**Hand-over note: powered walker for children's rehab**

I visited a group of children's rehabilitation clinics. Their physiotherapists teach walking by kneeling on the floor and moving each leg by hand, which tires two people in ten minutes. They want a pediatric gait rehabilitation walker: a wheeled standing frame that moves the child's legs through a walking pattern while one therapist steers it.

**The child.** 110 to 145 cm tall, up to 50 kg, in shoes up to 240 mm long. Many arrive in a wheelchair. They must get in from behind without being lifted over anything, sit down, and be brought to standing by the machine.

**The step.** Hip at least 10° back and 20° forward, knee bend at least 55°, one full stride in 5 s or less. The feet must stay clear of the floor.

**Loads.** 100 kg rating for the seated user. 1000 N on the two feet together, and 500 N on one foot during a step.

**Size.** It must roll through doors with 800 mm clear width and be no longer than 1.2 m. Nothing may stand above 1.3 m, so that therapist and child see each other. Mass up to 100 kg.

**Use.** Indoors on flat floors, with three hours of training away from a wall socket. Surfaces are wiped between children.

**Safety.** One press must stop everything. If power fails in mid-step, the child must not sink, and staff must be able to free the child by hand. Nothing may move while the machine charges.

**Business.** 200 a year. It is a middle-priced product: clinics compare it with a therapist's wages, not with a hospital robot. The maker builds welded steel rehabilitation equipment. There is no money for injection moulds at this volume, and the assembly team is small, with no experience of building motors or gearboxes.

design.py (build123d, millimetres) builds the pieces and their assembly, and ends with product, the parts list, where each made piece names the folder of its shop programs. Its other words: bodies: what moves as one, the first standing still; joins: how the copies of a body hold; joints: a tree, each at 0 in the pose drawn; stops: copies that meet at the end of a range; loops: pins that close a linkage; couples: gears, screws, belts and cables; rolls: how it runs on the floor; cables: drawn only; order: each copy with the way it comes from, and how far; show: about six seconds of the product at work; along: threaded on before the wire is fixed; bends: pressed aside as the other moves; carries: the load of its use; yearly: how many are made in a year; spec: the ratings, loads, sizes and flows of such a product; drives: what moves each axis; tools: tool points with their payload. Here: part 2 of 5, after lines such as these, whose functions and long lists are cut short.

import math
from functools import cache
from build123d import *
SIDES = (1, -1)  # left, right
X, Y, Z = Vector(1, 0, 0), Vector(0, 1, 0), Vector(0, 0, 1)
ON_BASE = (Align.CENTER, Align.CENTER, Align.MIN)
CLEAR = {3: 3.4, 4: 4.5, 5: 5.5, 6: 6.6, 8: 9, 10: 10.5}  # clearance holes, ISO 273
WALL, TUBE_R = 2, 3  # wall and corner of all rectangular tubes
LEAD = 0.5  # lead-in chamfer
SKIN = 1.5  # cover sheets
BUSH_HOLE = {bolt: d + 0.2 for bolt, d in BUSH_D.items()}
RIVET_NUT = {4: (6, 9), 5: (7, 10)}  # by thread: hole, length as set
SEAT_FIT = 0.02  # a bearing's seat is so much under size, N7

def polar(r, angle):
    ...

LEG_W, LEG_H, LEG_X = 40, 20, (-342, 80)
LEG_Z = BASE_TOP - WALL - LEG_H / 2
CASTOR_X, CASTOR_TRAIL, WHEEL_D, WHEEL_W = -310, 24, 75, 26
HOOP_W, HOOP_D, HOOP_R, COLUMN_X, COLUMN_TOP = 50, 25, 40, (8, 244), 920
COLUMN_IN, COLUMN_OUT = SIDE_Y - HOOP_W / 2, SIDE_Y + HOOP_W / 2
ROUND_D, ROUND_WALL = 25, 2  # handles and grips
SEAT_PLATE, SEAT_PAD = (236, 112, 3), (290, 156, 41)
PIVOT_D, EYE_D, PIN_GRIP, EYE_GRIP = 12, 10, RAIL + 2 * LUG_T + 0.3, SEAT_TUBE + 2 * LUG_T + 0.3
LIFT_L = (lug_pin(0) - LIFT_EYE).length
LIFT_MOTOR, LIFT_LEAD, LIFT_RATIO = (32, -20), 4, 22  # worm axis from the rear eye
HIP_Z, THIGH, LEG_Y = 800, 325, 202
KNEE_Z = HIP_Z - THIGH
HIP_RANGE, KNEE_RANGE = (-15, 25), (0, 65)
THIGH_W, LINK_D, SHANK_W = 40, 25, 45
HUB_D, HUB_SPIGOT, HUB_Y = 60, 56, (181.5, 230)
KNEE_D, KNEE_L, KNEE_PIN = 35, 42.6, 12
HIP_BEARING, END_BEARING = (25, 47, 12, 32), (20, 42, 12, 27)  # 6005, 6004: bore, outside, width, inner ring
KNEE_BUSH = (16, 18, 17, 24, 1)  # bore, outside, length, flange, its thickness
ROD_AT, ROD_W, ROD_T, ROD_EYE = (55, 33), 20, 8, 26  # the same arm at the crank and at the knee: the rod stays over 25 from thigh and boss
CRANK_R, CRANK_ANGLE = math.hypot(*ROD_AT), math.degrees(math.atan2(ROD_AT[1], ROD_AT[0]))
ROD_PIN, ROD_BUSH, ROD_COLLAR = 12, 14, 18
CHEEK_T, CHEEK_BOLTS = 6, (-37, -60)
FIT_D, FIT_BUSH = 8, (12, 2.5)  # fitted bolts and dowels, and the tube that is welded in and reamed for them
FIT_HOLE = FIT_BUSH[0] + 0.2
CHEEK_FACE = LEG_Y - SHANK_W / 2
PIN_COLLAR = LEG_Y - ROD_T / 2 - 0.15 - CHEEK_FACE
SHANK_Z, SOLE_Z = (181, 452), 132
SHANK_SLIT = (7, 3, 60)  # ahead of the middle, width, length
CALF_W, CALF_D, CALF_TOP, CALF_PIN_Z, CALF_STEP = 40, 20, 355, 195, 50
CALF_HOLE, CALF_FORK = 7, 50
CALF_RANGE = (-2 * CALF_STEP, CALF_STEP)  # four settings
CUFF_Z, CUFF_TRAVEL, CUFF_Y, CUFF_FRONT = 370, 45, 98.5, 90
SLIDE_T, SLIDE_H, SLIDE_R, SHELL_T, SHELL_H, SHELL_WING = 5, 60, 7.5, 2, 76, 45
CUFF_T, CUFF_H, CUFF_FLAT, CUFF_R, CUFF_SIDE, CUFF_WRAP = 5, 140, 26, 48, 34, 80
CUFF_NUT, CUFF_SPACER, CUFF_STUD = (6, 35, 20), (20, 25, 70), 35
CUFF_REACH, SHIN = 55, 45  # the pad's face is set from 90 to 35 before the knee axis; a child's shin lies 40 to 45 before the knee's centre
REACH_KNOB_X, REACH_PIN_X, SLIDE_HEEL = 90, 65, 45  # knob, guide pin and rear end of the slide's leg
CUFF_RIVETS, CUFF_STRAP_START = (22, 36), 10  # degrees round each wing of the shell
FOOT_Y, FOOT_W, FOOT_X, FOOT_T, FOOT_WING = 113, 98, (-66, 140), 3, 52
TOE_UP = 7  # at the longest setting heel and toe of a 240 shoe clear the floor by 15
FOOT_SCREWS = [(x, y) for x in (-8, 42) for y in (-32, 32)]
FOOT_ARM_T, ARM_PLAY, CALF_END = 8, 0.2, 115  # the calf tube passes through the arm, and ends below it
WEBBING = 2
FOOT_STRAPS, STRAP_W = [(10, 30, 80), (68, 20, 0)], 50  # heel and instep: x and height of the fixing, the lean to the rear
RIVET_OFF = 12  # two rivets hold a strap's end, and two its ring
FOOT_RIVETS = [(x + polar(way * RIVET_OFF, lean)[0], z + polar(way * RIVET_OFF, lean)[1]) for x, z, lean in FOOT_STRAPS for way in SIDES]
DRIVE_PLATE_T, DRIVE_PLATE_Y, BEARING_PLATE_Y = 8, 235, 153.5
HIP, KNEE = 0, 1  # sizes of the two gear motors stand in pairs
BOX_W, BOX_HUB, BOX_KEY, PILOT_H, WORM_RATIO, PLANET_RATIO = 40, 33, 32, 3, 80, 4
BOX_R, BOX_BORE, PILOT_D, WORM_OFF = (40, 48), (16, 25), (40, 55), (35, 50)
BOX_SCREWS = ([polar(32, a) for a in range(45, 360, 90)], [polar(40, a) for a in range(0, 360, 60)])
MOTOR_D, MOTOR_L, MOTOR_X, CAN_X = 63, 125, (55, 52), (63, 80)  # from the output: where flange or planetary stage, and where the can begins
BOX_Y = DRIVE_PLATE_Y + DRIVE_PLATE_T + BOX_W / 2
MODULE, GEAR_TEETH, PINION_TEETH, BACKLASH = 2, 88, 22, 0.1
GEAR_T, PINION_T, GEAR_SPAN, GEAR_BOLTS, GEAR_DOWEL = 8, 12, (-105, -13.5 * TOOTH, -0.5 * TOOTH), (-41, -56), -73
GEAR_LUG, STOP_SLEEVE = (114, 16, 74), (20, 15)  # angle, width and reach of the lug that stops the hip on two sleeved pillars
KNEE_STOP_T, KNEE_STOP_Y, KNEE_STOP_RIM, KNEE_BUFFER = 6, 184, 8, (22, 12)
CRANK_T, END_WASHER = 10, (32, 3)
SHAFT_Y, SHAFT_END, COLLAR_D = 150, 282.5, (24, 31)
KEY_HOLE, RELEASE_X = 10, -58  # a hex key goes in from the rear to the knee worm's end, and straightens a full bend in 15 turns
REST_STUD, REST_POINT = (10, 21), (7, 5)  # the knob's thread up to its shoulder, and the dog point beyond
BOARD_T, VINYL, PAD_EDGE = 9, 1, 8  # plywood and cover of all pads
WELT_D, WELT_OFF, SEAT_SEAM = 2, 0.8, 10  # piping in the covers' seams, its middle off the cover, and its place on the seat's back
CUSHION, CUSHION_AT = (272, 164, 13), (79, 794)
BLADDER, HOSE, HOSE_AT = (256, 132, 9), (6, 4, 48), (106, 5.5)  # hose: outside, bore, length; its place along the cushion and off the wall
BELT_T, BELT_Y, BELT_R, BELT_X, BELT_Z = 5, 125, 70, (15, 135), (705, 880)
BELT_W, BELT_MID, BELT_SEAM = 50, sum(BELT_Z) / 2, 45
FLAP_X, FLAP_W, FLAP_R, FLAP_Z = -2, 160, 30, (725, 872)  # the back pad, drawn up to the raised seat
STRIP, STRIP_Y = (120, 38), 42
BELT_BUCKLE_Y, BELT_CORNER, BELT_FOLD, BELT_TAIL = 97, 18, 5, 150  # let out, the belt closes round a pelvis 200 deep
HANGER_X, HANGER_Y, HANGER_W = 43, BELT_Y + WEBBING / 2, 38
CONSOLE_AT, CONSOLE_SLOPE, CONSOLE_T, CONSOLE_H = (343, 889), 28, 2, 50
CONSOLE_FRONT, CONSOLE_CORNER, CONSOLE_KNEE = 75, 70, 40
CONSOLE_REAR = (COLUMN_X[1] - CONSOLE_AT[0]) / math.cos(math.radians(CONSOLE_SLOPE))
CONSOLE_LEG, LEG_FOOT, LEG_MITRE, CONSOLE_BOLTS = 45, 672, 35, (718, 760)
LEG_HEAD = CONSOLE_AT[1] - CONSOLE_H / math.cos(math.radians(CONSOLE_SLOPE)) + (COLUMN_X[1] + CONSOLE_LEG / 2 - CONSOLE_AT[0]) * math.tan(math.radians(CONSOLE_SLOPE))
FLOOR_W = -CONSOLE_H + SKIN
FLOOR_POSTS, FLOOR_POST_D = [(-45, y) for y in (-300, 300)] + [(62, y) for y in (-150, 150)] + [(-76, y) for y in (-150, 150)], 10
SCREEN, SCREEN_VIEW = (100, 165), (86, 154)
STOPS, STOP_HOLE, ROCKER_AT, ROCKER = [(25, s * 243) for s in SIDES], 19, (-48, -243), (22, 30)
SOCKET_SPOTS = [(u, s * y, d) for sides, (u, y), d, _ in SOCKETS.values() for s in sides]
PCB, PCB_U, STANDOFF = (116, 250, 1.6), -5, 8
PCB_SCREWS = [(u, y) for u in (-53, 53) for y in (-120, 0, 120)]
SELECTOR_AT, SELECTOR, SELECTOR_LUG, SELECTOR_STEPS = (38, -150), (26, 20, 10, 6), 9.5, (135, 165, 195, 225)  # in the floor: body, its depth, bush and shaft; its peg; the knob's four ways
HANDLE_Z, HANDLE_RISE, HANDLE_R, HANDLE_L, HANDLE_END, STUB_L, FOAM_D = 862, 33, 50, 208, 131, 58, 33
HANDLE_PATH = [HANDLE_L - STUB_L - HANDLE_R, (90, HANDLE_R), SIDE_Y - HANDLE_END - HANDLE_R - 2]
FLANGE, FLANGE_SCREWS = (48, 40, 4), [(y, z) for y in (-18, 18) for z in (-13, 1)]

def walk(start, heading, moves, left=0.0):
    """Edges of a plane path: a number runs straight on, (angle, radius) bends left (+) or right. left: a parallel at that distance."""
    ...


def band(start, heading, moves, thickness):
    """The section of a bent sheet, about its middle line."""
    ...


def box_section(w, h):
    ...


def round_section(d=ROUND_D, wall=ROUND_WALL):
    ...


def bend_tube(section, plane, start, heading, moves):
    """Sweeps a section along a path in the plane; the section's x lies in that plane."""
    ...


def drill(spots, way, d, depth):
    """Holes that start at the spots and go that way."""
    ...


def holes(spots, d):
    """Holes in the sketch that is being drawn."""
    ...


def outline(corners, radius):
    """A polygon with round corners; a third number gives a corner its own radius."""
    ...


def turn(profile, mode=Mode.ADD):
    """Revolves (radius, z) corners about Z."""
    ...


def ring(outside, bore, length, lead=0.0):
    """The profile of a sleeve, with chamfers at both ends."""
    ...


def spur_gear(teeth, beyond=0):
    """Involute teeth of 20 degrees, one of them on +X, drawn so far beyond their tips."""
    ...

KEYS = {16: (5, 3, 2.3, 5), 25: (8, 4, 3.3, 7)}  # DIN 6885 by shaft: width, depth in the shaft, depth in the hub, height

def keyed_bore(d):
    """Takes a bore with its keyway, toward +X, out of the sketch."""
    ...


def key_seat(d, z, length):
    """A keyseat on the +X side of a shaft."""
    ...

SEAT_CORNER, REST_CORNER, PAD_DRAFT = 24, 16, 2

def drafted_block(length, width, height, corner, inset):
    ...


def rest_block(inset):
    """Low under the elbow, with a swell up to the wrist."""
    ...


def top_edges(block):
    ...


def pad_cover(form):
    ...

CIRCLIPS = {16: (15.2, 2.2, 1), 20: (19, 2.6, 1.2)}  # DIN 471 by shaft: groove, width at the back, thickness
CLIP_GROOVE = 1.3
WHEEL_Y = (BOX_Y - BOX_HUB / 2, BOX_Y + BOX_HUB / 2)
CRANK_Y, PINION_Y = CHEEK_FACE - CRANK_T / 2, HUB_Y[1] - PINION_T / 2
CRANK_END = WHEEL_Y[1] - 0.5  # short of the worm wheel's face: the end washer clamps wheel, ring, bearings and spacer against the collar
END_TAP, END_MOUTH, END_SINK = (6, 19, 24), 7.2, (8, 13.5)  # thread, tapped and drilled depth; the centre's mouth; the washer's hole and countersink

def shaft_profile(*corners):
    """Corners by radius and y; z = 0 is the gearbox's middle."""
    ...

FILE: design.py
def clip_groove(d, r, y):
    return [(r, y), (CIRCLIPS[d][0] / 2, y), (CIRCLIPS[d][0] / 2, y + CLIP_GROOVE), (r, y + CLIP_GROOVE)]


END_R, CRANK_SEAT_R, SHAFT_R = END_BEARING[0] / 2 + 0.005, BOX_BORE[KNEE] / 2 - 0.03, [bore / 2 - 0.005 for bore in BOX_BORE]  # k6; slide fits, h6
END_SHOULDER, PINION_R = BEARING_PLATE_Y + END_BEARING[2], MODULE * (PINION_TEETH + 2) / 2
CRANK_SHAFT = shaft_profile(
    (END_R - LEAD, SHAFT_Y), (END_R, SHAFT_Y + LEAD), *clip_groove(END_BEARING[0], END_R, BEARING_PLATE_Y - CLIP_GROOVE), (END_R, END_SHOULDER),
    (CRANK_SEAT_R - LEAD, END_SHOULDER), (CRANK_SEAT_R, END_SHOULDER + LEAD), (CRANK_SEAT_R, CHEEK_FACE), (COLLAR_D[KNEE] / 2, CHEEK_FACE),
    (COLLAR_D[KNEE] / 2, HUB_Y[0]), (SHAFT_R[KNEE], HUB_Y[0]), (SHAFT_R[KNEE], CRANK_END - 1), (SHAFT_R[KNEE] - 1, CRANK_END))
PINION_SHAFT = shaft_profile(
    (PINION_R - LEAD, HUB_Y[1] - PINION_T), (PINION_R, HUB_Y[1] - PINION_T + LEAD), (PINION_R, HUB_Y[1] - LEAD), (PINION_R - LEAD, HUB_Y[1]), (COLLAR_D[HIP] / 2, HUB_Y[1]),
    (COLLAR_D[HIP] / 2, WHEEL_Y[0]), (SHAFT_R[HIP], WHEEL_Y[0]), *clip_groove(BOX_BORE[HIP], SHAFT_R[HIP], WHEEL_Y[1]), (SHAFT_R[HIP], SHAFT_END - LEAD), (SHAFT_R[HIP] - LEAD, SHAFT_END))
KEY_SEATS = ((BOX_BORE[HIP], 0, BOX_KEY), (BOX_BORE[KNEE], 2, BOX_KEY + KEYS[BOX_BORE[KNEE]][0] + 4))  # the second runs out of the shaft's end


def make_crank_shaft():
    """Welded into the knee crank, on the side away from its collar; the thigh swings on it."""
    end, (d, tapped, drilled) = CRANK_END - BOX_Y, END_TAP
    with BuildPart() as part:
        turn(CRANK_SHAFT)
        for z, way, mouth in ((SHAFT_Y - BOX_Y, 1, END_MOUTH / 2), (end, -1, END_MOUTH)):  # centres of 60 degrees
            turn([(0, z), (mouth / 2, z), (0, z + way * mouth / 2 * math.sqrt(3))], Mode.SUBTRACT)
        drill([(0, 0, end)], -Z, d, tapped)
        drill([(0, 0, end)], -Z, d - 1, drilled)
        key_seat(*KEY_SEATS[KNEE])
    return part.part


def make_pinion():
    """Cut on its own shaft."""
    with BuildPart() as part:
        turn(PINION_SHAFT)
        with BuildSketch(Plane.XY.offset(PINION_Y - BOX_Y)):
            Circle(PINION_R + 1)
            add(spur_gear(PINION_TEETH, 0.3), mode=Mode.SUBTRACT)
        extrude(amount=PINION_T / 2 + 1, both=True, mode=Mode.SUBTRACT)
        key_seat(*KEY_SEATS[HIP])
    return part.part


def make_end_washer():
    with BuildPart() as part:
        Cylinder(END_WASHER[0] / 2, END_WASHER[1], align=ON_BASE)
        with Locations((0, 0, END_WASHER[1])):
            CounterSinkHole(END_SINK[0] / 2, END_SINK[1] / 2, END_WASHER[1], 90)
    return part.part


def hip_gear(teeth=True):
    """A sector on the hub's spigot, with a plain tail that is dowelled and bolted to the thigh, and the stop lug on top."""
    tail, first, last = GEAR_SPAN
    tip, far = MODULE * (GEAR_TEETH + 2) / 2, MODULE * GEAR_TEETH
    with BuildSketch() as sector:
        add(spur_gear(GEAR_TEETH)) if teeth else Circle(tip)
        Polygon((0, 0), polar(far, first), polar(far, last), align=None, mode=Mode.INTERSECT)
    with BuildPart() as part:
        with BuildSketch():
            Circle(tip - 2.5 * MODULE)
            Polygon((0, 0), polar(far, tail), polar(far, first), align=None, mode=Mode.INTERSECT)
            Circle(HUB_SPIGOT / 2 + 9)
            add(sector.sketch)
            with Locations(polar(GEAR_LUG[2] / 2, GEAR_LUG[0])):
                RectangleRounded(GEAR_LUG[2], GEAR_LUG[1], 3, rotation=GEAR_LUG[0])
            holes([(0, 0)], HUB_SPIGOT)
            holes([(0, z) for z in GEAR_BOLTS], 6)
            holes([(0, GEAR_DOWEL)], FIT_D)
        extrude(amount=GEAR_T / 2, both=True)
    return part.part


def make_hip_gear():
    return hip_gear()


PIN_SPIGOT = 12


def make_crank():
    big, small = 22, 13
    lean = math.degrees(math.acos((big - small) / CRANK_R))
    with BuildPart() as part:
        with BuildSketch():
            Circle(big)
            with Locations((CRANK_R, 0)):
                Circle(small)
            Polygon(polar(big, -lean), *[Vector(CRANK_R, 0) + polar(small, a) for a in (-lean, lean)], polar(big, lean), align=None)
            holes([(0, 0)], BOX_BORE[KNEE])
            holes([(CRANK_R, 0)], PIN_SPIGOT)
        extrude(amount=CRANK_T / 2, both=True)
    return part.part


def make_knee_stop():
    """Welded to hub and thigh inside the housing. The crank's pin runs in its slot, whose ends stop the knee a degree past straight and past its full bend.."""
    slot, r = KNEE_BUFFER[0] + 2, KNEE_BUFFER[0] / 2 + 1 + KNEE_STOP_RIM
    straight, bent = (Vector(polar(CRANK_R, CRANK_ANGLE - knee)) for knee in KNEE_RANGE)
    path, above = Edge.make_three_point_arc(bent, (CRANK_R, 0), straight), Vector(polar(r, CRANK_ANGLE + 90))
    with BuildPart() as part:
        with BuildSketch():
            SlotArc(path, 2 * r)
            Polygon((LINK_D / 2, 0), (LINK_D / 2, bent.Y - r), (bent.X, bent.Y - r), straight, straight + above, above, align=None)
            SlotArc(path, slot, mode=Mode.SUBTRACT)
            holes([(0, 0)], HUB_D)
            holes([(LINK_D / 2, -math.sqrt(HUB_D ** 2 - LINK_D ** 2) / 2)], 10)  # clears the thigh's bead
        extrude(amount=KNEE_STOP_T / 2, both=True)
    return part.part


PIN_JOURNAL, PIN_THREAD = PIN_COLLAR + ROD_T + 0.3, 12.5
ROD_PIN_PROFILE = [(0, -CHEEK_T), (PIN_SPIGOT / 2 - 0.05 - LEAD, -CHEEK_T), (PIN_SPIGOT / 2 - 0.05, LEAD - CHEEK_T), (PIN_SPIGOT / 2 - 0.05, 0), (ROD_COLLAR / 2, 0), (ROD_COLLAR / 2, PIN_COLLAR), (ROD_PIN / 2 - 0.02, PIN_COLLAR), (ROD_PIN / 2 - 0.02, PIN_JOURNAL),
                   (3.1, PIN_JOURNAL), (3.1, PIN_JOURNAL + 1.6), (4, PIN_JOURNAL + 1.6), (4, PIN_JOURNAL + PIN_THREAD - 0.9), (3.1, PIN_JOURNAL + PIN_THREAD), (0, PIN_JOURNAL + PIN_THREAD)]


def make_rod_pin():
    """Welded into the crank and into the inner knee plate; M8 at its tip."""
    with BuildPart() as part:
        turn(ROD_PIN_PROFILE)
    return part.part


SHAFT_RING = ring(COLLAR_D[KNEE], HIP_BEARING[0] + 0.1, WHEEL_Y[0] - HUB_Y[1], LEAD)
HUB_L, HUB_BORE = HUB_Y[1] - HUB_Y[0], HIP_BEARING[1] - SEAT_FIT - 5
SPACER_L, SPACER_FLANGE = HUB_L - 2 * HIP_BEARING[2], (HUB_BORE - 0.6, 8)  # the flange centres it in the hub until the shaft is in
SPACER_HALF = [(HIP_BEARING[0] / 2 + 0.1, 1), (HIP_BEARING[0] / 2 + 1.1, 0), (COLLAR_D[KNEE] / 2, 0), (COLLAR_D[KNEE] / 2, (SPACER_L - SPACER_FLANGE[1]) / 2), (SPACER_FLANGE[0] / 2, (SPACER_L - SPACER_FLANGE[1]) / 2)]
HIP_SPACER = SPACER_HALF + [(r, SPACER_L - z) for r, z in SPACER_HALF[::-1]]
KNEE_SPACER = ring(KNEE_BUSH[0] - 0.02, KNEE_PIN, SHANK_W, 0.3)


def make_shaft_ring():
    with BuildPart() as part:
        turn(SHAFT_RING)
    return part.part


def make_hip_spacer():
    with BuildPart() as part:
        turn(HIP_SPACER)
    return part.part


def make_knee_spacer():
    """Clamped between the knee plates; the boss's bushes run on it."""
    with BuildPart() as part:
        turn(KNEE_SPACER)
    return part.part


# Legs

def bearing_seats(bearing, length):
    """The bore of a boss with a seat at each end, from its far end back to z = 0."""
    r, width = (bearing[1] - SEAT_FIT) / 2, bearing[2]
    return [(r + LEAD, length), (r, length - LEAD), (r, length - width), (r - 2.5, length - width), (r - 2.5, width), (r, width), (r, LEAD), (r + LEAD, 0)]


SPIGOT_R = (HUB_SPIGOT - 0.06) / 2
HUB_PROFILE = [(HUB_D / 2, 0), (HUB_D / 2, HUB_L - GEAR_T), (SPIGOT_R, HUB_L - GEAR_T), (SPIGOT_R, HUB_L - LEAD), (SPIGOT_R - LEAD, HUB_L), *bearing_seats(HIP_BEARING, HUB_L)]
KNEE_PROFILE = ring(KNEE_D, KNEE_BUSH[1], KNEE_L, LEAD)


def make_hip_hub():
    with BuildPart() as part:
        turn(HUB_PROFILE)
    return part.part


def make_knee_boss():
    with BuildPart() as part:
        turn(KNEE_PROFILE)
    return part.part


THIGH_ENDS = (-THIGH + KNEE_D / 2 - 4, -HUB_D / 2 + 2)  # as sawn, before the ends are coped


def make_thigh_tube():
    with BuildPart() as part:
        extrude(Plane.XY.offset(THIGH_ENDS[0]) * box_section(LINK_D, THIGH_W), THIGH_ENDS[1] - THIGH_ENDS[0])
        drill([(0, -THIGH_W / 2, 0)], Y, HUB_D, THIGH_W)
        drill([(0, -THIGH_W / 2, -THIGH)], Y, KNEE_D, THIGH_W)
        drill([(0, -THIGH_W / 2, z) for z in GEAR_BOLTS], Y, BUSH_HOLE[6], THIGH_W)
        drill([(0, -THIGH_W / 2, GEAR_DOWEL)], Y, FIT_HOLE, THIGH_W)
    return part.part


def make_knee_rod():
    with BuildPart() as part:
        with BuildSketch():
            with Locations((0, -THIGH / 2)):
                Rectangle(ROD_W, THIGH)
            with Locations((0, 0), (0, -THIGH)):
                Circle(ROD_EYE / 2)
            holes([(0, 0), (0, -THIGH)], ROD_BUSH)
        extrude(amount=ROD_T / 2, both=True)
    return part.part


def make_inner_knee_plate():
    """Its nose carries the rod's pin."""
    with BuildPart() as part:
        with BuildSketch():
            add(outline([(-17, -72), (17, -72), (17, -14, 20), (71, 8, 14), (71, 44, 14), (-17, 44, 30)], 6))
            holes([(0, 0)], KNEE_PIN)
            holes([ROD_AT], PIN_SPIGOT)
            holes([(0, z) for z in CHEEK_BOLTS], FIT_D)
        extrude(amount=CHEEK_T / 2, both=True)
    return part.part


def make_outer_knee_plate():
    with BuildPart() as part:
        with BuildSketch():
            add(outline([(-15, -72), (15, -72), (15, 17, 12), (-15, 17, 12)], 8))
            holes([(0, 0)], KNEE_PIN)
            holes([(0, z) for z in CHEEK_BOLTS], FIT_D)
        extrude(amount=CHEEK_T / 2, both=True)
    return part.part


LEVER_SLOT = 6.4


def make_shank_tube():
    """The origin is the knee. Both sides of the mouth are slit, so that the calf lever clamps the calf tube."""
    with BuildPart() as part:
        extrude(Plane.XY.offset(SHANK_Z[0] - KNEE_Z) * box_section(LINK_D, SHANK_W), SHANK_Z[1] - SHANK_Z[0])
        drill([(0, -SHANK_W / 2, z) for z in CHEEK_BOLTS], Y, FIT_HOLE, SHANK_W)
        drill([(-LINK_D / 2, 0, CALF_PIN_Z - KNEE_Z)], X, LEVER_SLOT, LINK_D)
        with BuildSketch(Plane((0, 0, CUFF_Z - CUFF_TRAVEL / 2 - KNEE_Z), x_dir=Z, z_dir=X)):
            SlotOverall(CUFF_TRAVEL + 6, LEVER_SLOT)
        extrude(amount=LINK_D, both=True, mode=Mode.SUBTRACT)
        with BuildSketch(Plane((SHANK_SLIT[0], 0, SHANK_Z[0] - KNEE_Z), x_dir=Z, z_dir=Y)):
            SlotOverall(2 * SHANK_SLIT[2], SHANK_SLIT[1])
        extrude(amount=SHANK_W, both=True, mode=Mode.SUBTRACT)
    return part.part


CALF_FOOT = SOLE_Z - FOOT_T


def make_calf_tube():
    """Its top is forked for the cuff lever's stud, down to the longest setting's hole. At the shortest setting the cuff stays in its upper 11 mm, clear of the instep."""
    with BuildPart() as part:
        extrude(box_section(CALF_D, CALF_W), CALF_TOP - CALF_END)
        drill([(-CALF_D / 2, 0, CALF_PIN_Z - CALF_END - setting - (CALF_HOLE - 6) / 2) for setting in range(CALF_RANGE[0], CALF_RANGE[1] + 1, CALF_STEP)], X, CALF_HOLE, CALF_D)
        with BuildSketch(Plane((0, 0, CALF_TOP - CALF_END), x_dir=Z, z_dir=X)):
            SlotOverall(2 * CALF_FORK, CALF_HOLE)
        extrude(amount=CALF_D, both=True, mode=Mode.SUBTRACT)
    return part.part


def make_foot_arm():
    """The foot lies toward -Y. The calf tube stands aslant in the window, and a 3 mm fillet runs round it on the underside (18 MPa at 500 N); the top meets the shank and has no bead."""
    middle, slant = FOOT_Y - LEG_Y, FOOT_ARM_T * math.tan(math.radians(TOE_UP))
    with BuildPart() as part:
        with BuildSketch():
            add(outline([(-18, 28), (-18, middle - 44), (54, middle - 44), (54, middle + 44), (28, -22, 15), (20, 28)], 3))
            holes([(x, middle + y) for x, y in FOOT_SCREWS], 5)
            with Locations((-slant / 2, 0)):
                RectangleRounded(round(CALF_D / math.cos(math.radians(TOE_UP)) + slant + 2 * ARM_PLAY, 1), CALF_W + 2 * ARM_PLAY, TUBE_R, mode=Mode.SUBTRACT)
        extrude(amount=FOOT_ARM_T / 2, both=True)
    return part.part


def make_foot_plate():
    """A tray with a round heel; z = 0 is the sole."""
    r, half, wings = 1.5 * FOOT_T, (FOOT_W + FOOT_T) / 2, (-12, 100)
    with BuildPart() as part:
        section = band((-half, FOOT_WING), -90, [FOOT_WING + FOOT_T / 2 - r, (90, r), 2 * (half - r), (90, r), FOOT_WING + FOOT_T / 2 - r], FOOT_T)
        extrude(Plane.YZ.offset(wings[0]) * section, wings[1] - wings[0], dir=X)
        side = outline([(wings[0], -10), (wings[1], -10), (wings[1], 26, 8), (84, 42, 8), (36, 42, 10), (26, FOOT_WING, 8), (wings[0], FOOT_WING, 8)], 0)
        extrude(Plane.XZ * side, FOOT_W, both=True, mode=Mode.INTERSECT)
        sole = half - r - 2
        extrude(outline([(FOOT_X[0], -sole, sole - 1), (FOOT_X[1], -sole), (FOOT_X[1], sole), (FOOT_X[0], sole, sole - 1)], 16), -FOOT_T)
        drill([(x, y, 0) for x, y in FOOT_SCREWS], -Z, CLEAR[5], FOOT_T)
        drill([(x, -FOOT_W, z) for x, z in FOOT_RIVETS], Y, 4.1, 2 * FOOT_W)
    return part.part


STRAP_Y, STRAP_R, STRAP_SIDE, STRAP_END = FOOT_W / 2 + FOOT_T + WEBBING / 2, 30, 26, 10
RING_WIRE, RING_BARS = 4, (10, 22)  # the ring's bars above the rivets
RING_OFF = (RING_WIRE + WEBBING) / 2


def make_foot_strap():
    """An arch of webbing toward +X. It is riveted at x = 0 on the +Y side, goes through the ring on the other, and folds back through its buckle."""
    top, free = 2 * (STRAP_Y - STRAP_R), STRAP_SIDE - RING_BARS[1]
    moves = [STRAP_END + STRAP_SIDE, (-90, STRAP_R), top, (-90, STRAP_R), free, (180, RING_OFF), free, (90, STRAP_R + 2 * RING_OFF), top]
    with BuildPart() as part:
        extrude(band((-STRAP_END, STRAP_Y), 0, moves, WEBBING), STRAP_W / 2, both=True)
        drill([(0, 0, way * RIVET_OFF) for way in SIDES], Y, 4, FOOT_W)
    return part.part


SLIDE_X = CUFF_FRONT + CUFF_T + SHELL_T + CUFF_SPACER[0]  # the slide's face toward the shin
BRACKET_SIDE = SHANK_W / 2 + SLIDE_R - TUBE_R  # the cuff bracket's inner faces: its bends pass the tube's corners
SLIDE_SIDE = BRACKET_SIDE + SLIDE_T  # where the slide lies on it
GUIDE_PIN = (6, 2 * SLIDE_T)


def make_cuff_bracket():
    """Wraps the shank from behind and runs forward on its inner side (-Y). The slide's knob and guide pin run in its slot, whose ends are the stops."""
    r, back, side = SLIDE_R + SLIDE_T / 2, (LINK_D + SLIDE_T) / 2, BRACKET_SIDE + SLIDE_T / 2
    outer, inner, first = LINK_D / 2 + CUFF_NUT[0], SLIDE_X - SLIDE_R, REACH_PIN_X - CUFF_REACH
    with BuildPart() as part:
        extrude(band((outer, side), 180, [outer + back - r, (90, r), 2 * (side - r), (90, r), back + inner - r], SLIDE_T), SLIDE_H / 2, both=True)
        ends = part.edges().filter_by(Axis.Y)
        fillet(ends.group_by(Axis.X)[-1] + ends.group_by(Axis.X)[-2], 6)
        drill([(0, 0, 0)], -X, LEVER_SLOT, LINK_D)
        with BuildSketch(Plane.XZ):
            with Locations(((first + REACH_KNOB_X) / 2, 0)):
                SlotOverall(REACH_KNOB_X - first + GUIDE_PIN[0], LEVER_SLOT)
        extrude(amount=SLIDE_SIDE, mode=Mode.SUBTRACT)
    return part.part


def make_cuff_slide():
    """In the bracket's frame, at its longest reach: it lies on the bracket's inner leg, and turns in before the shin. Both yield at about 1050 N on the cuff."""
    r, side, tip = SLIDE_R + SLIDE_T / 2, SLIDE_SIDE + SLIDE_T / 2, CUFF_Y - LEG_Y - 40
    with BuildPart() as part:
        extrude(band((SLIDE_HEEL, -side), 0, [SLIDE_X + SLIDE_T / 2 - SLIDE_HEEL - r, (-90, r), -tip - side - r], SLIDE_T), SLIDE_H / 2, both=True)
        fillet(part.edges().filter_by(Axis.Y).group_by(Axis.X)[0], 6)
        point = outline([(tip, 0), (tip + 24, -SLIDE_H / 2), (0, -SLIDE_H / 2, 0), (0, SLIDE_H / 2, 0), (tip + 24, SLIDE_H / 2)], 10)
        extrude(Plane.YZ * point, 2 * SLIDE_X, both=True, mode=Mode.INTERSECT)
        drill([(x, -SLIDE_SIDE, 0) for x in (REACH_KNOB_X, REACH_PIN_X)], -Y, GUIDE_PIN[0], SLIDE_T)
        with BuildSketch(Plane.YZ.offset(SLIDE_X)):
            with Locations((CUFF_Y - LEG_Y + 10, 0)):
                SlotOverall(70, CLEAR[6])
        extrude(amount=SLIDE_T, mode=Mode.SUBTRACT)
    return part.part


def make_cuff_nut():
    """Its end lies against the bracket's outer leg, which keeps it from turning."""
    t, length, w = CUFF_NUT
    with BuildPart() as part:
        with Locations((0, BRACKET_SIDE - 0.2, 0)):
            Box(t, length, w, align=(Align.MIN, Align.MAX, Align.CENTER))
        drill([(0, 0, 0)], X, 6, t)
    return part.part


def make_cuff_spacer():
    """Holds the shell off the slide, which leaves room for the straps' rivets, and for the reach knob at the shortest reach."""
    with BuildPart() as part:
        Box(*CUFF_SPACER, align=(Align.MIN, Align.CENTER, Align.CENTER))
        drill([(0, 0, 0)], X, CLEAR[6], CUFF_SPACER[0])
    return part.part


def cuff_band(out, thickness, *side):
    """A layer that lies so far outside the cuff's middle line; side: its path from the flat front round one side."""
    side = [(m[0], m[1] + out) if isinstance(m, tuple) else m for m in side]
    last = walk((CUFF_T / 2 + out, -CUFF_FLAT / 2), -90, [(-m[0], m[1]) if isinstance(m, tuple) else m for m in side])[-1] @ 1
    return band(last, 90 - sum(m[0] for m in side if isinstance(m, tuple)), [*side[::-1], CUFF_FLAT, *side], thickness)


SHELL_R = CUFF_R + CUFF_T / 2  # inside the shell's wings


def on_wing(way, angle, r):
    """A place on that side of the cuff, so far round the wing and so far from its axis; Z points outward."""
    x, y = polar(r, angle)
    return at((CUFF_T / 2 - CUFF_R + x, way * (CUFF_FLAT / 2 + y), 0), (x, way * y, 0), Z)


def wing_holes(ways, d):
    with Locations(*[on_wing(way, angle, SHELL_R) for way in ways for angle in CUFF_RIVETS]):
        Cylinder(d / 2, 2 * (SHELL_T + WEBBING) + 1, mode=Mode.SUBTRACT)


def make_cuff_shell():
    """The origin of shell, pad and strap is the pad's inner face, before the shin."""
    with BuildPart() as part:
        extrude(cuff_band((CUFF_T + SHELL_T) / 2, SHELL_T, (SHELL_WING, CUFF_R)), SHELL_H / 2, both=True)
        fillet(part.edges().filter_by(lambda edge: abs(edge.length - SHELL_T) < 0.01), 8)
        drill([(0, 0, 0)], X, 6, 2 * CUFF_T)
        wing_holes(SIDES, 4.1)
    return part.part


def make_cuff_pad():
    with BuildPart() as part:
        extrude(cuff_band(0, CUFF_T, (90, CUFF_R), CUFF_SIDE, (CUFF_WRAP, CUFF_R)), CUFF_H / 2, both=True)
    return part.part


CUFF_STRAP_W, CUFF_STRAP_R, CUFF_TAIL = 25, SHELL_R + WEBBING / 2, 150
CUFF_STRAP_X = CUFF_T / 2 - CUFF_R - CUFF_SIDE  # where the sides begin to close behind the calf


def wing_strap(way, behind, tail):
    """Riveted to the outside of the shell's wing, it runs back along the pad and closes behind the calf: the shell takes its pull (400 N at most), and the pad none."""
    r, past, (ahead, aside) = CUFF_STRAP_R + SHELL_T, 2, polar(1, SHELL_WING)
    blend = (CUFF_STRAP_R - r * aside - past * ahead) / (1 - aside)
    moves = [(way * (SHELL_WING - CUFF_STRAP_START), r), past, (way * (90 - SHELL_WING), blend), (r - blend) * ahead - past * aside + CUFF_SIDE + behind, (way * 90, CUFF_STRAP_R), tail]
    with BuildPart() as part:
        extrude(band(on_wing(way, CUFF_STRAP_START, r).position, way * (90 + CUFF_STRAP_START), moves, WEBBING), CUFF_STRAP_W / 2, both=True)
        wing_holes([way], 4)
    return part.part


def make_buckle_strap():
    return wing_strap(1, 0, CUFF_FLAT - 1)


def make_cuff_strap():
    """Runs through the buckle, and leaves a tail."""
    return wing_strap(-1, WEBBING, CUFF_TAIL)


# Trunk belt and cushions

def make_belt_pad():
    """The front pad, with round ends and a crown in the middle of both edges."""
    (x0, x1), flat, height, crown = BELT_X, BELT_Y - BELT_R - 2, BELT_Z[1] - BELT_Z[0], 18
    with BuildPart() as part:
        extrude(band((x0, -BELT_Y), 0, [x1 - BELT_R - x0, (90, BELT_R), 2 * (BELT_Y - BELT_R), (90, BELT_R), x1 - BELT_R - x0], BELT_T), height / 2, both=True)
        fillet(part.edges().filter_by(Axis.Y).group_by(Axis.X)[0], 30)
        with BuildSketch(Plane.YZ.offset(x1)):
            with BuildLine():
                for way in (1, -1):
                    ThreePointArc((-flat, way * height / 2), (0, way * (height / 2 + crown)), (flat, way * height / 2))
                    Line((way * flat, -height / 2), (way * flat, height / 2))
            make_face()
        extrude(amount=BELT_T / 2, both=True)
    return part.part


def make_belt_flap():
    """The back pad; it is sewn to the webbing, and swings aside with it to let the child in."""
    flat, height, crown = FLAP_W / 2 - FLAP_R, FLAP_Z[1] - FLAP_Z[0], 12
    with BuildPart() as part:
        with BuildSketch():
            RectangleRounded(FLAP_W, height, FLAP_R)
            with BuildLine():
                ThreePointArc((-flat, height / 2), (0, height / 2 + crown), (flat, height / 2))
                Line((flat, height / 2), (-flat, height / 2))
            make_face()
        extrude(amount=BELT_T / 2, both=True)
    return part.part


BELT_OUT = (BELT_T + WEBBING) / 2
BELT_BACK, BELT_SIDE = FLAP_X - BELT_OUT, BELT_Y + BELT_OUT
BELT_TURN = BELT_BACK + WEBBING + BELT_CORNER  # where the sides begin to close behind the child


def make_belt_webbing():
    """From its seam on the left round the front pad and the back pad, and through the buckle; its tail is folded back."""
    front, r, corner = BELT_X[1] - BELT_R, BELT_R + BELT_OUT, BELT_CORNER + WEBBING
    moves = [front - BELT_SEAM, (-90, r), 2 * (BELT_SIDE - r), (-90, r), front - BELT_TURN, (-90, corner), 2 * BELT_SIDE - corner - BELT_CORNER, (180, BELT_FOLD), BELT_TAIL]
    with BuildPart() as part:
        extrude(band((BELT_SEAM, BELT_SIDE), 0, moves, WEBBING), BELT_W / 2, both=True)
    return part.part


def make_belt_end():
    """Sewn to the front pad's left end; it carries the buckle."""
    with BuildPart() as part:
        extrude(band((BELT_SEAM - 1, BELT_SIDE), 180, [BELT_SEAM - 1 - BELT_TURN, (90, BELT_CORNER), BELT_SIDE - BELT_CORNER - BELT_BUCKLE_Y + 13], WEBBING), BELT_W / 2, both=True)
    return part.part


def make_belt_strip():
    """A keeper, sewn to the back pad at both ends; the webbing runs under its middle."""
    angle, r = 20, 2 * WEBBING
    slope = (WEBBING - 2 * (r - polar(r, angle)[0])) / math.sin(math.radians(angle))
    foot = (STRIP[0] - BELT_W - 2) / 2 - 2 * polar(r, angle)[1] - polar(slope, angle)[0]
    with BuildPart() as part:
        extrude(Plane.XZ * band((-STRIP[0] / 2, WEBBING / 2), 0, [foot, (angle, r), slope, (-angle, r), BELT_W + 2, (-angle, r), slope, (angle, r), foot], WEBBING), STRIP[1] / 2, both=True)
    return part.part


def make_belt_hanger():
    """Webbing over the belt bar, sewn to the pad inside and to its webbing outside."""
    r, drop = BELT_T / 2 + WEBBING, 117
    with BuildPart() as part:
        extrude(Plane.YZ * band((-r, -drop), 90, [drop, (-180, r), drop], WEBBING), HANGER_W / 2, both=True)
    return part.part


CUSHION_CORNER = 18


@cache
def cushion_form(inset):
    with BuildPart() as form:
        drafted_block(*CUSHION[:2], CUSHION[2] - inset, CUSHION_CORNER, inset)
        fillet(form.edges().group_by(Axis.Z)[-1], 10 - inset)
    return form.part


def make_cushion_face():
    """Holed at both edges, so that it serves left and right: the hose passes the lower hole."""
    with BuildPart() as part:
        add(pad_cover(cushion_form))
        for s in SIDES:
            drill([(HOSE_AT[0], s * CUSHION[1] / 2, HOSE_AT[1])], -s * Y, HOSE[0] + 0.5, 8)
    return part.part


def make_cushion_back():
    """Lies inside the face's rim, which hides its edge."""
    inset = VINYL * (1 + math.tan(math.radians(PAD_DRAFT)))
    with BuildPart() as part:
        with BuildSketch():
            RectangleRounded(CUSHION[0] - 2 * inset, CUSHION[1] - 2 * inset, CUSHION_CORNER - inset)
        extrude(amount=VINYL)
    return part.part


# Console and handles

REAR_BEND = 90 - CONSOLE_SLOPE
KNEE_U = CONSOLE_REAR + CONSOLE_KNEE * math.tan(math.radians(REAR_BEND / 2))  # where the top begins to curve down
REAR_DROP = (CONSOLE_H - CONSOLE_KNEE + (CONSOLE_KNEE - CONSOLE_T) * math.cos(math.radians(REAR_BEND))) / math.sin(math.radians(REAR_BEND))
TOP_PATH = [CONSOLE_FRONT - KNEE_U, (REAR_BEND, CONSOLE_KNEE - CONSOLE_T / 2), REAR_DROP]


def console_plan(inset, rear):
    half, front = COLUMN_OUT - inset, CONSOLE_FRONT - inset
    return outline([(rear, -half, 0), (front, -half), (front, half), (rear, half, 0)], CONSOLE_CORNER - inset)


def make_console_top():
    with BuildPart() as part:
        extrude(Plane.XZ * band((CONSOLE_FRONT, -CONSOLE_T / 2), 180, TOP_PATH, CONSOLE_T), COLUMN_OUT, both=True)
        extrude(console_plan(0, 2 * CONSOLE_REAR), 2 * CONSOLE_H, both=True, mode=Mode.INTERSECT)
        with BuildSketch():
            Rectangle(SCREEN[0] - 5, SCREEN[1] - 5)
            with Locations(ROCKER_AT):
                Rectangle(*ROCKER)
            with Locations(*STOPS):
                Circle(STOP_HOLE / 2 + 0.1)
        extrude(amount=-CONSOLE_T, mode=Mode.SUBTRACT)
    return part.part


def make_console_rim():
    half, r, rear = COLUMN_OUT - CONSOLE_T / 2, CONSOLE_CORNER - CONSOLE_T / 2, 2 * CONSOLE_REAR
    side = CONSOLE_FRONT - CONSOLE_CORNER - rear
    under = walk((CONSOLE_FRONT, -CONSOLE_T / 2), 180, TOP_PATH, CONSOLE_T / 2)
    with BuildPart() as part:
        extrude(band((rear, -half), 0, [side, (90, r), 2 * (half - r), (90, r), side], CONSOLE_T), CONSOLE_H, dir=-Z)
        closing = Wire.make_polygon([under[-1] @ 1, (CONSOLE_FRONT, -CONSOLE_H), under[0] @ 0], close=False)
        extrude(Plane.XZ * Face(Wire([*under, *closing.edges()])), COLUMN_OUT, both=True, mode=Mode.INTERSECT)
    return part.part

def make_console_floor():
    rear = CONSOLE_REAR - CONSOLE_H * math.tan(math.radians(CONSOLE_SLOPE)) + 4
    with BuildPart() as part:
        with BuildSketch():
            add(console_plan(CONSOLE_T + 0.5, rear))
            with Locations(*[(rear, s * COLUMN_OUT) for s in SIDES]):
                RectangleRounded(2 * CONSOLE_LEG + 12, 2 * HOOP_W + 4, 3, mode=Mode.SUBTRACT)
            holes(FLOOR_POSTS, CLEAR[4])
            for u, y, d in SOCKET_SPOTS:
                holes([(u, y)], d + 0.2)
            holes([(PCB_U + u, y) for u, y in PCB_SCREWS], 4.2)
            with Locations(SELECTOR_AT):
                holes([(0, 0)], SELECTOR[2] + 0.2)
                holes([(SELECTOR_LUG, 0)], 3.2)
                with Locations(*[Location(polar(18, step), step) for step in SELECTOR_STEPS]):
                    SlotOverall(6, 2, mode=Mode.SUBTRACT)  # the ticks that the knob points to
            with Locations((-92, 0)):
                with GridLocations(1, 10, 1, 21):
                    SlotOverall(30, 3, mode=Mode.SUBTRACT)  # vents
        extrude(amount=-SKIN)
    return part.part


FLOOR_POST_L, FLOOR_TAP_DEEP, FLOOR_DRILL_DEEP = -FLOOR_W - CONSOLE_T, 10, 14


def make_floor_post():
    with BuildPart() as part:
        Cylinder(FLOOR_POST_D / 2, FLOOR_POST_L, align=ON_BASE)
        drill([(0, 0, 0)], Z, 4, FLOOR_TAP_DEEP)
        drill([(0, 0, 0)], Z, 3.3, FLOOR_DRILL_DEEP)
    return part.part


def make_console_leg():
    with BuildPart() as part:
        extrude(Plane.XY.offset(-CONSOLE_LEG) * box_section(CONSOLE_LEG, HOOP_W), LEG_HEAD - LEG_FOOT + 2 * CONSOLE_LEG)
        split(bisect_by=Plane((0, 0, 0), z_dir=Z.rotate(Axis.Y, -LEG_MITRE)))
        split(bisect_by=Plane((0, 0, LEG_HEAD - LEG_FOOT), z_dir=-Z.rotate(Axis.Y, -CONSOLE_SLOPE)))
        drill([(CONSOLE_LEG / 2, 0, z - LEG_FOOT) for z in CONSOLE_BOLTS], -X, BUSH_HOLE[8], CONSOLE_LEG)
    return part.part


def make_console_leg_cap():
    with BuildPart() as part:
        with BuildSketch():
            RectangleRounded(round((CONSOLE_LEG - WALL) / math.cos(math.radians(LEG_MITRE))), HOOP_W - WALL, 2)
        extrude(amount=-WALL)
    return part.part


def make_handle_flange():
    with BuildPart() as part:
        with BuildSketch():
            RectangleRounded(*FLANGE[:2], 5)
            holes(FLANGE_SCREWS, CLEAR[5])
            SlotOverall(ROUND_D, ROUND_D - 2 * ROUND_WALL, rotation=90, mode=Mode.SUBTRACT)  # the stub is welded through it, so that no bead lies under a screw's head
        extrude(amount=FLANGE[2])
    return part.part


def make_handle_stub():
    with BuildPart() as part:
        extrude(Plane.YZ.offset(-ROUND_D) * round_section(), STUB_L + ROUND_D)
        split(bisect_by=Plane((0, 0, 0), z_dir=X.rotate(Axis.Y, HANDLE_RISE)))
    return part.part


def make_push_handle():
    with BuildPart() as part:
        bend_tube(round_section(), Plane.XY, (0, 0), 0, HANDLE_PATH)
    return part.part


def make_controller_board():
    with BuildPart() as part:
        with BuildSketch():
            RectangleRounded(*PCB[:2], 3)
            holes(PCB_SCREWS, 3.2)
        extrude(amount=PCB[2])
    return part.part


# Standard parts

PITCH = {3: 0.5, 4: 0.7, 5: 0.8, 6: 1, 8: 1.25, 10: 1.5}
BUTTON = {3: (5.7, 1.65, 2), 4: (7.6, 2.2, 2.5), 5: (9.5, 2.75, 3), 6: (10.5, 3.3, 4), 8: (14, 4.4, 5), 10: (17.5, 5.5, 6)}  # ISO 7380: head, height, key
LOCKNUT = {6: (10, 5.2, 7), 8: (13, 6.8, 9.2), 10: (16, 8.4, 11.4)}  # ISO 7040: flats, hexagon, height
WASHER = {4: (4.3, 9, 0.8), 5: (5.3, 10, 1), 6: (6.4, 12, 1.6), 8: (8.4, 16, 1.6), 10: (10.5, 20, 2)}  # ISO 7089


def hexagon(flats, z, height, mode=Mode.ADD):
    with BuildSketch(Plane.XY.offset(z)) as section:
        RegularPolygon(flats / 2, 6, major_radius=False)
    extrude(section.sketch, height, mode=mode)


def rod(spot, way, d, length):
    with Locations(Plane(spot, z_dir=way)):
        Cylinder(d / 2, length, align=ON_BASE)


def turned(profile):
    with BuildPart() as part:
        turn(profile)
    return part.part


@cache
def button_screw(d, length):
    head, height, key = BUTTON[d]
    with BuildPart() as part:
        turn([(0, -length), (d / 2 - 0.5, -length), (d / 2, 0.5 - length), (d / 2, 0), (head / 2, 0), (head / 2, 0.15 * height), (0.45 * head, 0.4 * height), (0.2 * head + 0.3, height), (0, height)])
        hexagon(key * 0.85, 0.4 * height, height, Mode.SUBTRACT)
    return part.part


@cache
def sunk_screw(d, length):
    with BuildPart() as part:
        turn([(0, -length), (d / 2, -length), (d / 2, -0.62 * d), (1.12 * d, 0), (0, 0)])
        hexagon(BUTTON[d][2], 0, -0.4 * d, Mode.SUBTRACT)
    return part.part


@cache
def flange_screw(d, length):
    with BuildPart() as part:
        add(button_screw(d, length))
        turn(ring(2.2 * d, d, 0.19 * d))
    return part.part


SHOULDER = {8: (6, 11, 13, 5.5, 4), 12: (10, 16, 18, 9, 6)}  # ISO 7379 by shoulder: thread, its length, head, its height, key
SHOULDER_L = 55


def shoulder_screw(d):
    size, long, head, height, key = SHOULDER[d]
    r, tip = d / 2 - 0.01, -SHOULDER_L - long
    with BuildPart() as part:
        turn([(0, tip), (size / 2, tip), (size / 2, -SHOULDER_L), (r - 0.3, -SHOULDER_L), (r, 0.3 - SHOULDER_L), (r, 0), (head / 2, 0), (head / 2, height - 1), (head / 2 - 1, height), (0, height)])
        hexagon(key, 0.45 * height, height, Mode.SUBTRACT)
    return part.part


def rivet(d, grip):
    """As set, with a round head at each end."""
    r, height = 0.875 * d, 0.6 * d
    ball = (r * r + height * height) / (2 * height)
    with BuildPart() as part:
        with BuildSketch(Plane.XZ):
            with BuildLine():
                RadiusArc((0, height), (r, 0), ball)
                Polyline((r, 0), (d / 2, 0), (d / 2, -grip), (r, -grip))
                RadiusArc((r, -grip), (0, -grip - height), ball)
                Line((0, -grip - height), (0, height))
            make_face()
        revolve(axis=Axis.Z)
    return part.part


FLAT_HEAD = (7.5, 1)  # DIN 7338, 4 mm
CUFF_RIVET_R = math.sqrt(SHELL_R ** 2 - FLAT_HEAD[0] ** 2 / 4)  # the head's rim lies in the hollow of the wing
CUFF_WASHER_R = SHELL_R + SHELL_T + WEBBING


def cuff_rivet():
    """As set: its flat head lies under the pad, and its hollow end is rolled over the washer."""
    (head, t), grip = FLAT_HEAD, CUFF_WASHER_R + WASHER[4][2] - CUFF_RIVET_R
    return turned([(0, -t), (head / 2 - 0.5, -t), (head / 2, -t / 2), (head / 2, 0), (2, 0), (2, grip), (3.2, grip), (3, grip + 0.8), (1.9, grip + 0.8), (1.35, grip), (1.35, 3), (0, 3)])


@cache
def locknut(d):
    flats, low, high = LOCKNUT[d]
    with BuildPart() as part:
        hexagon(flats, 0, low)
        turn([(0, low), (0.47 * flats, low), (0.4 * flats, high), (0, high)])
        drill([(0, 0, 0)], Z, d, high)
    return part.part


@cache
def rivet_nut(d):
    """Flush with the wall."""
    hole, length = RIVET_NUT[d]
    return turned([(d / 2 + 0.2, 0), (hole / 2, 0), (hole / 2, -length), (d / 2, -length), (d / 2, -3), (d / 2 + 0.2, -3)])


def plain_nut(d, flats, height):
    with BuildPart() as part:
        hexagon(flats, 0, height)
        drill([(0, 0, 0)], Z, d, height)
    return part.part


@cache
def washer(d):
    bore, outside, t = WASHER[d]
    return turned(ring(outside, bore, t))


@cache
def nut_cap(d):
    flats, low, high = LOCKNUT[d]
    r, tall = 0.58 * flats + 1.5, high + 6
    with BuildPart() as part:
        Cylinder(r, tall, align=ON_BASE)
        fillet(part.edges().sort_by(Axis.Z)[-1], 0.6 * r)
        hexagon(flats - 0.04, 0, low, Mode.SUBTRACT)
        drill([(0, 0, low)], Z, 0.95 * flats, high - low + 0.2)
        drill([(0, 0, 0)], Z, d + 0.5, tall - 1.5)
    return part.part


@cache
def bearing_rings(bore, outside, width, inner):
    return turned(ring(inner, bore, width)), turned(ring(outside, inner + 0.6, width))


@cache
def e_clip(groove, outside, t):
    with BuildPart() as part:
        with BuildSketch():
            Circle(outside / 2)
            Circle(groove / 2, mode=Mode.SUBTRACT)
            Rectangle(outside, 0.84 * groove, align=(Align.MIN, Align.CENTER), mode=Mode.SUBTRACT)
        extrude(amount=t)
    return part.part


@cache
def circlip(d):
    groove, width, t = CIRCLIPS[d]
    with BuildPart() as part:
        with BuildSketch():
            with Locations((-width / 4, 0)):
                Circle(groove / 2 + 0.75 * width)
            Circle(groove / 2, mode=Mode.SUBTRACT)
            Rectangle(d, 3, align=(Align.MIN, Align.CENTER), mode=Mode.SUBTRACT)
        extrude(amount=t)
    return part.part


@cache
def parallel_key(d, length, form="A"):
    """DIN 6885, where it sits on a shaft along Z; form B has square ends, and bears over its whole length."""
    width, deep, _, height = KEYS[d]
    with BuildPart() as part:
        with BuildSketch(Plane((d / 2 - deep, 0, 0), x_dir=Z, z_dir=X)):
            SlotOverall(length, width) if form == "A" else Rectangle(length, width)
        extrude(amount=height)
    return part.part


def thread(d, start, end, male=False, pitch=None):
    return {"male": male, "d": d, "pitch": pitch or PITCH[d], "from": list(start), "to": list(end)}


# Bought units

WORM_D, BOX_TAP = (15, 20), 12
WHEEL_OD = [2 * off - d - 1 for off, d in zip(WORM_OFF, WORM_D)]
MOTOR_LEADS = (((0, -15, MOTOR_L), Z), ((0, 1 - MOTOR_D / 2, MOTOR_L - 30), -Y))  # in the can's frame: place and way


def gearbox_case(k, *pilots):
    """Hollow output along Z, with a pilot on the faces given; the worm and the motor lie along +X."""
    off, hub, wheel, face = WORM_OFF[k], BOX_BORE[k] / 2 + 4.5, WHEEL_OD[k] / 2 + 2, BOX_W / 2 + PILOT_H
    half = [(0, face), (hub + 1, face), (hub + 1, BOX_HUB / 2), (hub + 0.05, BOX_HUB / 2), (hub + 0.05, 7.1), (wheel, 7.1)]
    with BuildPart() as part:
        Cylinder(BOX_R[k], BOX_W)
        chamfer(part.edges().filter_by(GeomType.CIRCLE), 1.5)
        for s in pilots:
            turn([(0, 0), (PILOT_D[k] / 2, 0), (PILOT_D[k] / 2, s * (face - LEAD)), (PILOT_D[k] / 2 - LEAD, s * face), (0, s * face)])
        rod((-40, off, 0), X, 32, 40 + MOTOR_X[k])
        rod((MOTOR_X[k], off, 0), X, MOTOR_D, CAN_X[k] - MOTOR_X[k])
        turn(half + [(r, -z) for r, z in half[::-1]], Mode.SUBTRACT)
        drill([(-26, off, 0)], X, WORM_D[k] + 2, 52)
        drill([(CAN_X[k], off, 0)], -X, 8.1, CAN_X[k] + (36, 40)[k])
        for s in SIDES:
            drill([(x, y, s * BOX_W / 2) for x, y in BOX_SCREWS[k]], -s * Z, 6, BOX_TAP)
    return part.part


def worm_wheel(k):
    with BuildPart() as part:
        for d, width in ((BOX_BORE[k] + 9, BOX_HUB), (WHEEL_OD[k], 14)):
            with BuildSketch():
                Circle(d / 2)
                keyed_bore(BOX_BORE[k])
            extrude(amount=width / 2, both=True)
    return part.part


def motor_can(d, length, lead, way):
    """Along Z from the gearbox: steel can with magnets, brush ring and the Hall sensors' cap."""
    r = d / 2
    with BuildPart() as part:
        turn([(r - 3, 0), (r, 0), (r, length - 23), (r - 0.6, length - 22.5), (r, length - 22), (r, length - 2), (r - 2, length), (4.05, length), (4.05, length - 12),
              (r - 12, length - 12), (r - 12, length - 34), (0.62 * r, length - 34), (0.62 * r, 12), (r - 3, 12)])
        rod(lead, way, 11, 4)
    return part.part


def worm_profile(d, middle, length, tip):
    a, b = middle - length / 2, middle + length / 2
    return [(0, tip), (4, tip), (4, a), (d / 2, a), (d / 2, b), (4, b)]


def armature(d, length, nose, keyed=True):
    """In the can's frame: shaft, windings and commutator; nose: its profile ahead of the can. A hex key in its tail turns the drive by hand."""
    r = 0.62 * d / 2 - 0.6
    with BuildPart() as part:
        turn([*nose, (4, 5), (r - 4, 5), (r - 4, 14), (r, 14), (r, length - 38), (r - 4, length - 38), (r - 4, length - 30),
              (9, length - 30), (9, length - 15), (4, length - 15), (4, length - 1), (0, length - 1)])
        if keyed:
            hexagon(4, length - 7, 7, Mode.SUBTRACT)
    return part.part


WORM_L, STAGE_Z = 50, -14  # in the knee's planetary stage the motor's shaft ends, and the worm's begins


def hip_armature():
    return armature(MOTOR_D, MOTOR_L, worm_profile(WORM_D[HIP], -CAN_X[HIP], WORM_L, -CAN_X[HIP] - 35.9))


def knee_armature():
    return armature(MOTOR_D, MOTOR_L, [(0, STAGE_Z + 0.1), (4, STAGE_Z + 0.1)], keyed=False)


def knee_worm():
    """In the can's frame. The hex key in its free end turns it ahead of the planetary stage, at 80:1."""
    tip = RELEASE_X - CAN_X[KNEE]
    with BuildPart() as part:
        turn([*worm_profile(WORM_D[KNEE], -CAN_X[KNEE], WORM_L, tip), (4, STAGE_Z), (0, STAGE_Z)])
        hexagon(4, tip, 6, Mode.SUBTRACT)
    return part.part


LIFT_CAN, LIFT_CAN_LEAD, LIFT_TUBE_END = (56, 92), 12, 245
LIFT_MOTOR_AT = Location(Plane((*LIFT_MOTOR, -40), x_dir=X, z_dir=-Z))


def lift_housing():
    """From the rear eye along +X."""
    x, y = LIFT_MOTOR
    with BuildPart() as part:
        rod((0, -17, 0), Y, 24, 34)
        Box(20, 34, 22, align=(Align.MIN, Align.CENTER, Align.CENTER))
        rod((18, 0, 0), X, 46, 50)
        rod((18, 0, 0), X, 34, LIFT_TUBE_END - 18)
        rod((x, y, -40), Z, 20, 58)
        rod((x, y, -40), Z, LIFT_CAN[0], 8)
        drill([(0, -17, 0)], Y, EYE_D + 0.1, 34)
        for start, d, length in ((20, 12.1, 60), (x - 7.1, 28, 14.2), (80, 28.2, LIFT_TUBE_END - 88), (80, 22.2, LIFT_TUBE_END)):
            drill([(start, 0, 0)], X, d, length)
        drill([(x, y, -11)], Z, 14, 22)
        drill([(x, y, -40)], Z, 8.1, 55)
    return part.part


def lift_screw():
    with BuildPart() as part:
        rod((20.1, 0, 0), X, 12, LIFT_TUBE_END - 30)
        rod((LIFT_MOTOR[0] - 7, 0, 0), X, 26, 14)
    return part.part


def lift_rod():
    """The fluted ring behind its eye is turned by hand to lower the seat without current."""
    nut, ring_at = LIFT_TUBE_END - 28, LIFT_L - 56
    with BuildPart() as part:
        rod((nut, 0, 0), X, 28, 20)
        rod((nut, 0, 0), X, 22, LIFT_L - nut)
        rod((ring_at, 0, 0), X, 32, 24)
        drill([(ring_at, *polar(17, a)) for a in range(0, 360, 45)], X, 6, 24)
        rod((LIFT_L, -14.5, 0), Y, 24, 29)
        drill([(LIFT_L, -14.5, 0)], Y, EYE_D + 0.1, 29)
        drill([(nut, 0, 0)], X, 12.1, 20)
        drill([(nut + 20, 0, 0)], X, 17, LIFT_L - nut - 42)
    return part.part


CASTOR_TOP, CASTOR_W = LEG_Z - LEG_H / 2, 54
CASTOR_HUB, CASTOR_PIN = (-CASTOR_TRAIL, 0, WHEEL_D / 2), (-CASTOR_TRAIL + 2, 0, WHEEL_D + 5)


def castor_stem():
    z = CASTOR_TOP
    return turned([(0, z - 22), (9, z - 22), (9, z - 18), (6, z - 18), (6, z - 7.9), (22, z - 7.9), (22, z - 3), (19, z), (5, z), (5, z + 15), (0, z + 15)])


def castor_body():
    top = CASTOR_TOP - 8
    with BuildPart() as part:
        with BuildSketch(Plane.XZ):
            add(outline([(-CASTOR_TRAIL - 33, 5, 31), (-CASTOR_TRAIL + 29, 5, 26), (25, 76, 30), (25, top), (-36, top), (-50, 72, 20), (-CASTOR_TRAIL - 33, 52, 20)], 4))
        extrude(amount=CASTOR_W / 2, both=True)
        fillet([e for f in part.faces().filter_by(Axis.Y) for e in f.edges()], 3)
        drill([Vector(CASTOR_HUB) - Y * (WHEEL_W / 2 + 1)], Y, WHEEL_D + 4, WHEEL_W + 2)
        with Locations((-52, 0, 88)):
            Box(30, 40, 30, mode=Mode.SUBTRACT)
        turn([(0, top - 14.1), (9.1, top - 14.1), (9.1, top - 9.9), (6.05, top - 9.9), (6.05, top), (0, top)], Mode.SUBTRACT)
        for spot in (CASTOR_HUB, CASTOR_PIN):
            drill([Vector(spot) - Y * CASTOR_W / 2], Y, 4 if spot is CASTOR_PIN else 8, CASTOR_W)
    return part.part


def castor_pin(d, cap):
    half = CASTOR_W / 2
    return turned([(0, -half - 0.8), (cap / 2, -half - 0.8), (cap / 2, -half), (d / 2, -half), (d / 2, half), (cap / 2, half), (cap / 2, half + 0.8), (0, half + 0.8)])


def castor_pedal():
    with BuildPart() as part:
        extrude(Plane.XZ * outline([(-37, 78, 0), (-37, 95, 0), (-46, 95), (-54, 85), (-79, 77), (-79, 70), (-54, 76)], 2), 20, both=True)
        extrude(outline([(-30, -21), (-30, 21), (-78, 21, 12), (-78, -21, 12)], 0), CASTOR_TOP, mode=Mode.INTERSECT)
    return part.part


def wheel(hub):
    with BuildPart() as part:
        Cylinder(WHEEL_D / 2, WHEEL_W)
        fillet(part.edges().filter_by(GeomType.CIRCLE), 6)
        Cylinder(8, hub)
        Hole(4.05)
    return part.part


def star_knob(d, neck, grip, stud):
    """Seven lobes on a neck; stud: its profile, from the tip up to z = 0."""
    with BuildPart() as part:
        with BuildSketch(Plane.XY.offset(neck)) as star:
            Circle(d / 2)
            holes([polar(0.64 * d, (k + 0.5) * 360 / 7) for k in range(7)], 0.44 * d)
            fillet(star.vertices(), 0.06 * d)
        extrude(amount=grip)
        chamfer(part.edges().group_by(Axis.Z)[-1], 0.03 * d)
        turn([*stud, (d / 10 + 5, 0), (d / 10 + 6, neck), (0, neck)])
    return part.part


def rest_knob():
    """Its dog point carries the post, and the shoulder behind the point presses it."""
    (d, shoulder), (point, length) = REST_STUD, REST_POINT
    tip = -shoulder - length
    return star_knob(32, 7, 11, [(0, tip), (point / 2 - 1, tip), (point / 2, tip + 1), (point / 2, -shoulder), (d / 2, -shoulder), (d / 2, 0)])


def welt(path):
    with BuildPart() as part:
        with BuildSketch(Plane(path @ 0, z_dir=path % 0)):
            Circle(WELT_D / 2)
        sweep(path=path)
    return part.part


def rest_welt():
    """Runs round the middle of the pad's rounded edge."""
    half_corner = math.sin(math.radians(45 + PAD_DRAFT / 2))
    return welt(Wire(top_edges(rest_block(PAD_EDGE - (PAD_EDGE + WELT_OFF) * half_corner))))


def seat_welt():
    with BuildSketch(Plane.XY.offset(-VINYL - WELT_OFF)) as seam:
        RectangleRounded(SEAT_PAD[0] - 2 * SEAT_SEAM, SEAT_PAD[1] - 2 * SEAT_SEAM, SEAT_CORNER - SEAT_SEAM)
    return welt(seam.sketch.wire())


def strap_ring():
    """In the foot strap's frame: a wire ring, and the clip that is rolled round its lower bar."""
    (low, high), y = RING_BARS, -STRAP_Y - RING_OFF
    with BuildSketch(Plane.XZ.offset(-y)) as loop:
        with Locations(((low + high) / 2, 0)):
            RectangleRounded(high - low, STRAP_W + RING_WIRE + 5, 4)
    path = loop.sketch.wire()
    with BuildPart() as part:
        with BuildSketch(Plane(path @ 0, z_dir=path % 0)):
            Circle(RING_WIRE / 2)
        sweep(path=path)
        with BuildSketch():
            with Locations((low, y)):
                Circle(RING_WIRE / 2 + WEBBING)
            with Locations((-STRAP_END, -STRAP_Y)):
                Rectangle(STRAP_END + low, WEBBING, align=(Align.MIN, Align.CENTER))
        extrude(amount=STRAP_W / 2 - 5, both=True)
        drill([(0, 0, way * RIVET_OFF) for way in SIDES], -Y, 4, FOOT_W)
    return part.part


def wing_knob(stud=0):
    """With a stud of that length toward -Z, or tapped through."""
    with BuildPart() as part:
        Cylinder(7.5, 14, align=ON_BASE)
        with BuildSketch(Plane.XY.offset(4)):
            Ellipse(19, 5)
        extrude(amount=10)
        rod((0, 0, 0), -Z, 6, stud) if stud else drill([(0, 0, 0)], Z, 6, 14)
    return part.part


LEVER_STUD, CUFF_LEVER_STUD, REACH_STUD = 35, 40, 2 * SLIDE_T


def cam_lever(stud):
    """Shut, its lever along +X; the stud points to -Z."""
    with BuildPart() as part:
        turn([(0, -stud), (3, -stud), (3, 0), (8, 0), (8, 4), (0, 4)])
        rod((0, -7, 11), Y, 16, 14)
        extrude(Plane.XZ * outline([(0, 12), (19, 10), (31, 3), (34, 6), (21, 15), (0, 18.5)], 1), 5, both=True)
    return part.part


def tube_plug(w, h):
    """The ribs of tube plugs and nut caps, which take up the bore's tolerance."""
    with BuildPart() as part:
        with BuildSketch():
            RectangleRounded(w, h, TUBE_R)
        extrude(amount=3)
        with BuildSketch():
            RectangleRounded(w - 2 * WALL + 0.04, h - 2 * WALL + 0.04, TUBE_R - WALL + 0.02)
        extrude(amount=-7)
    return part.part
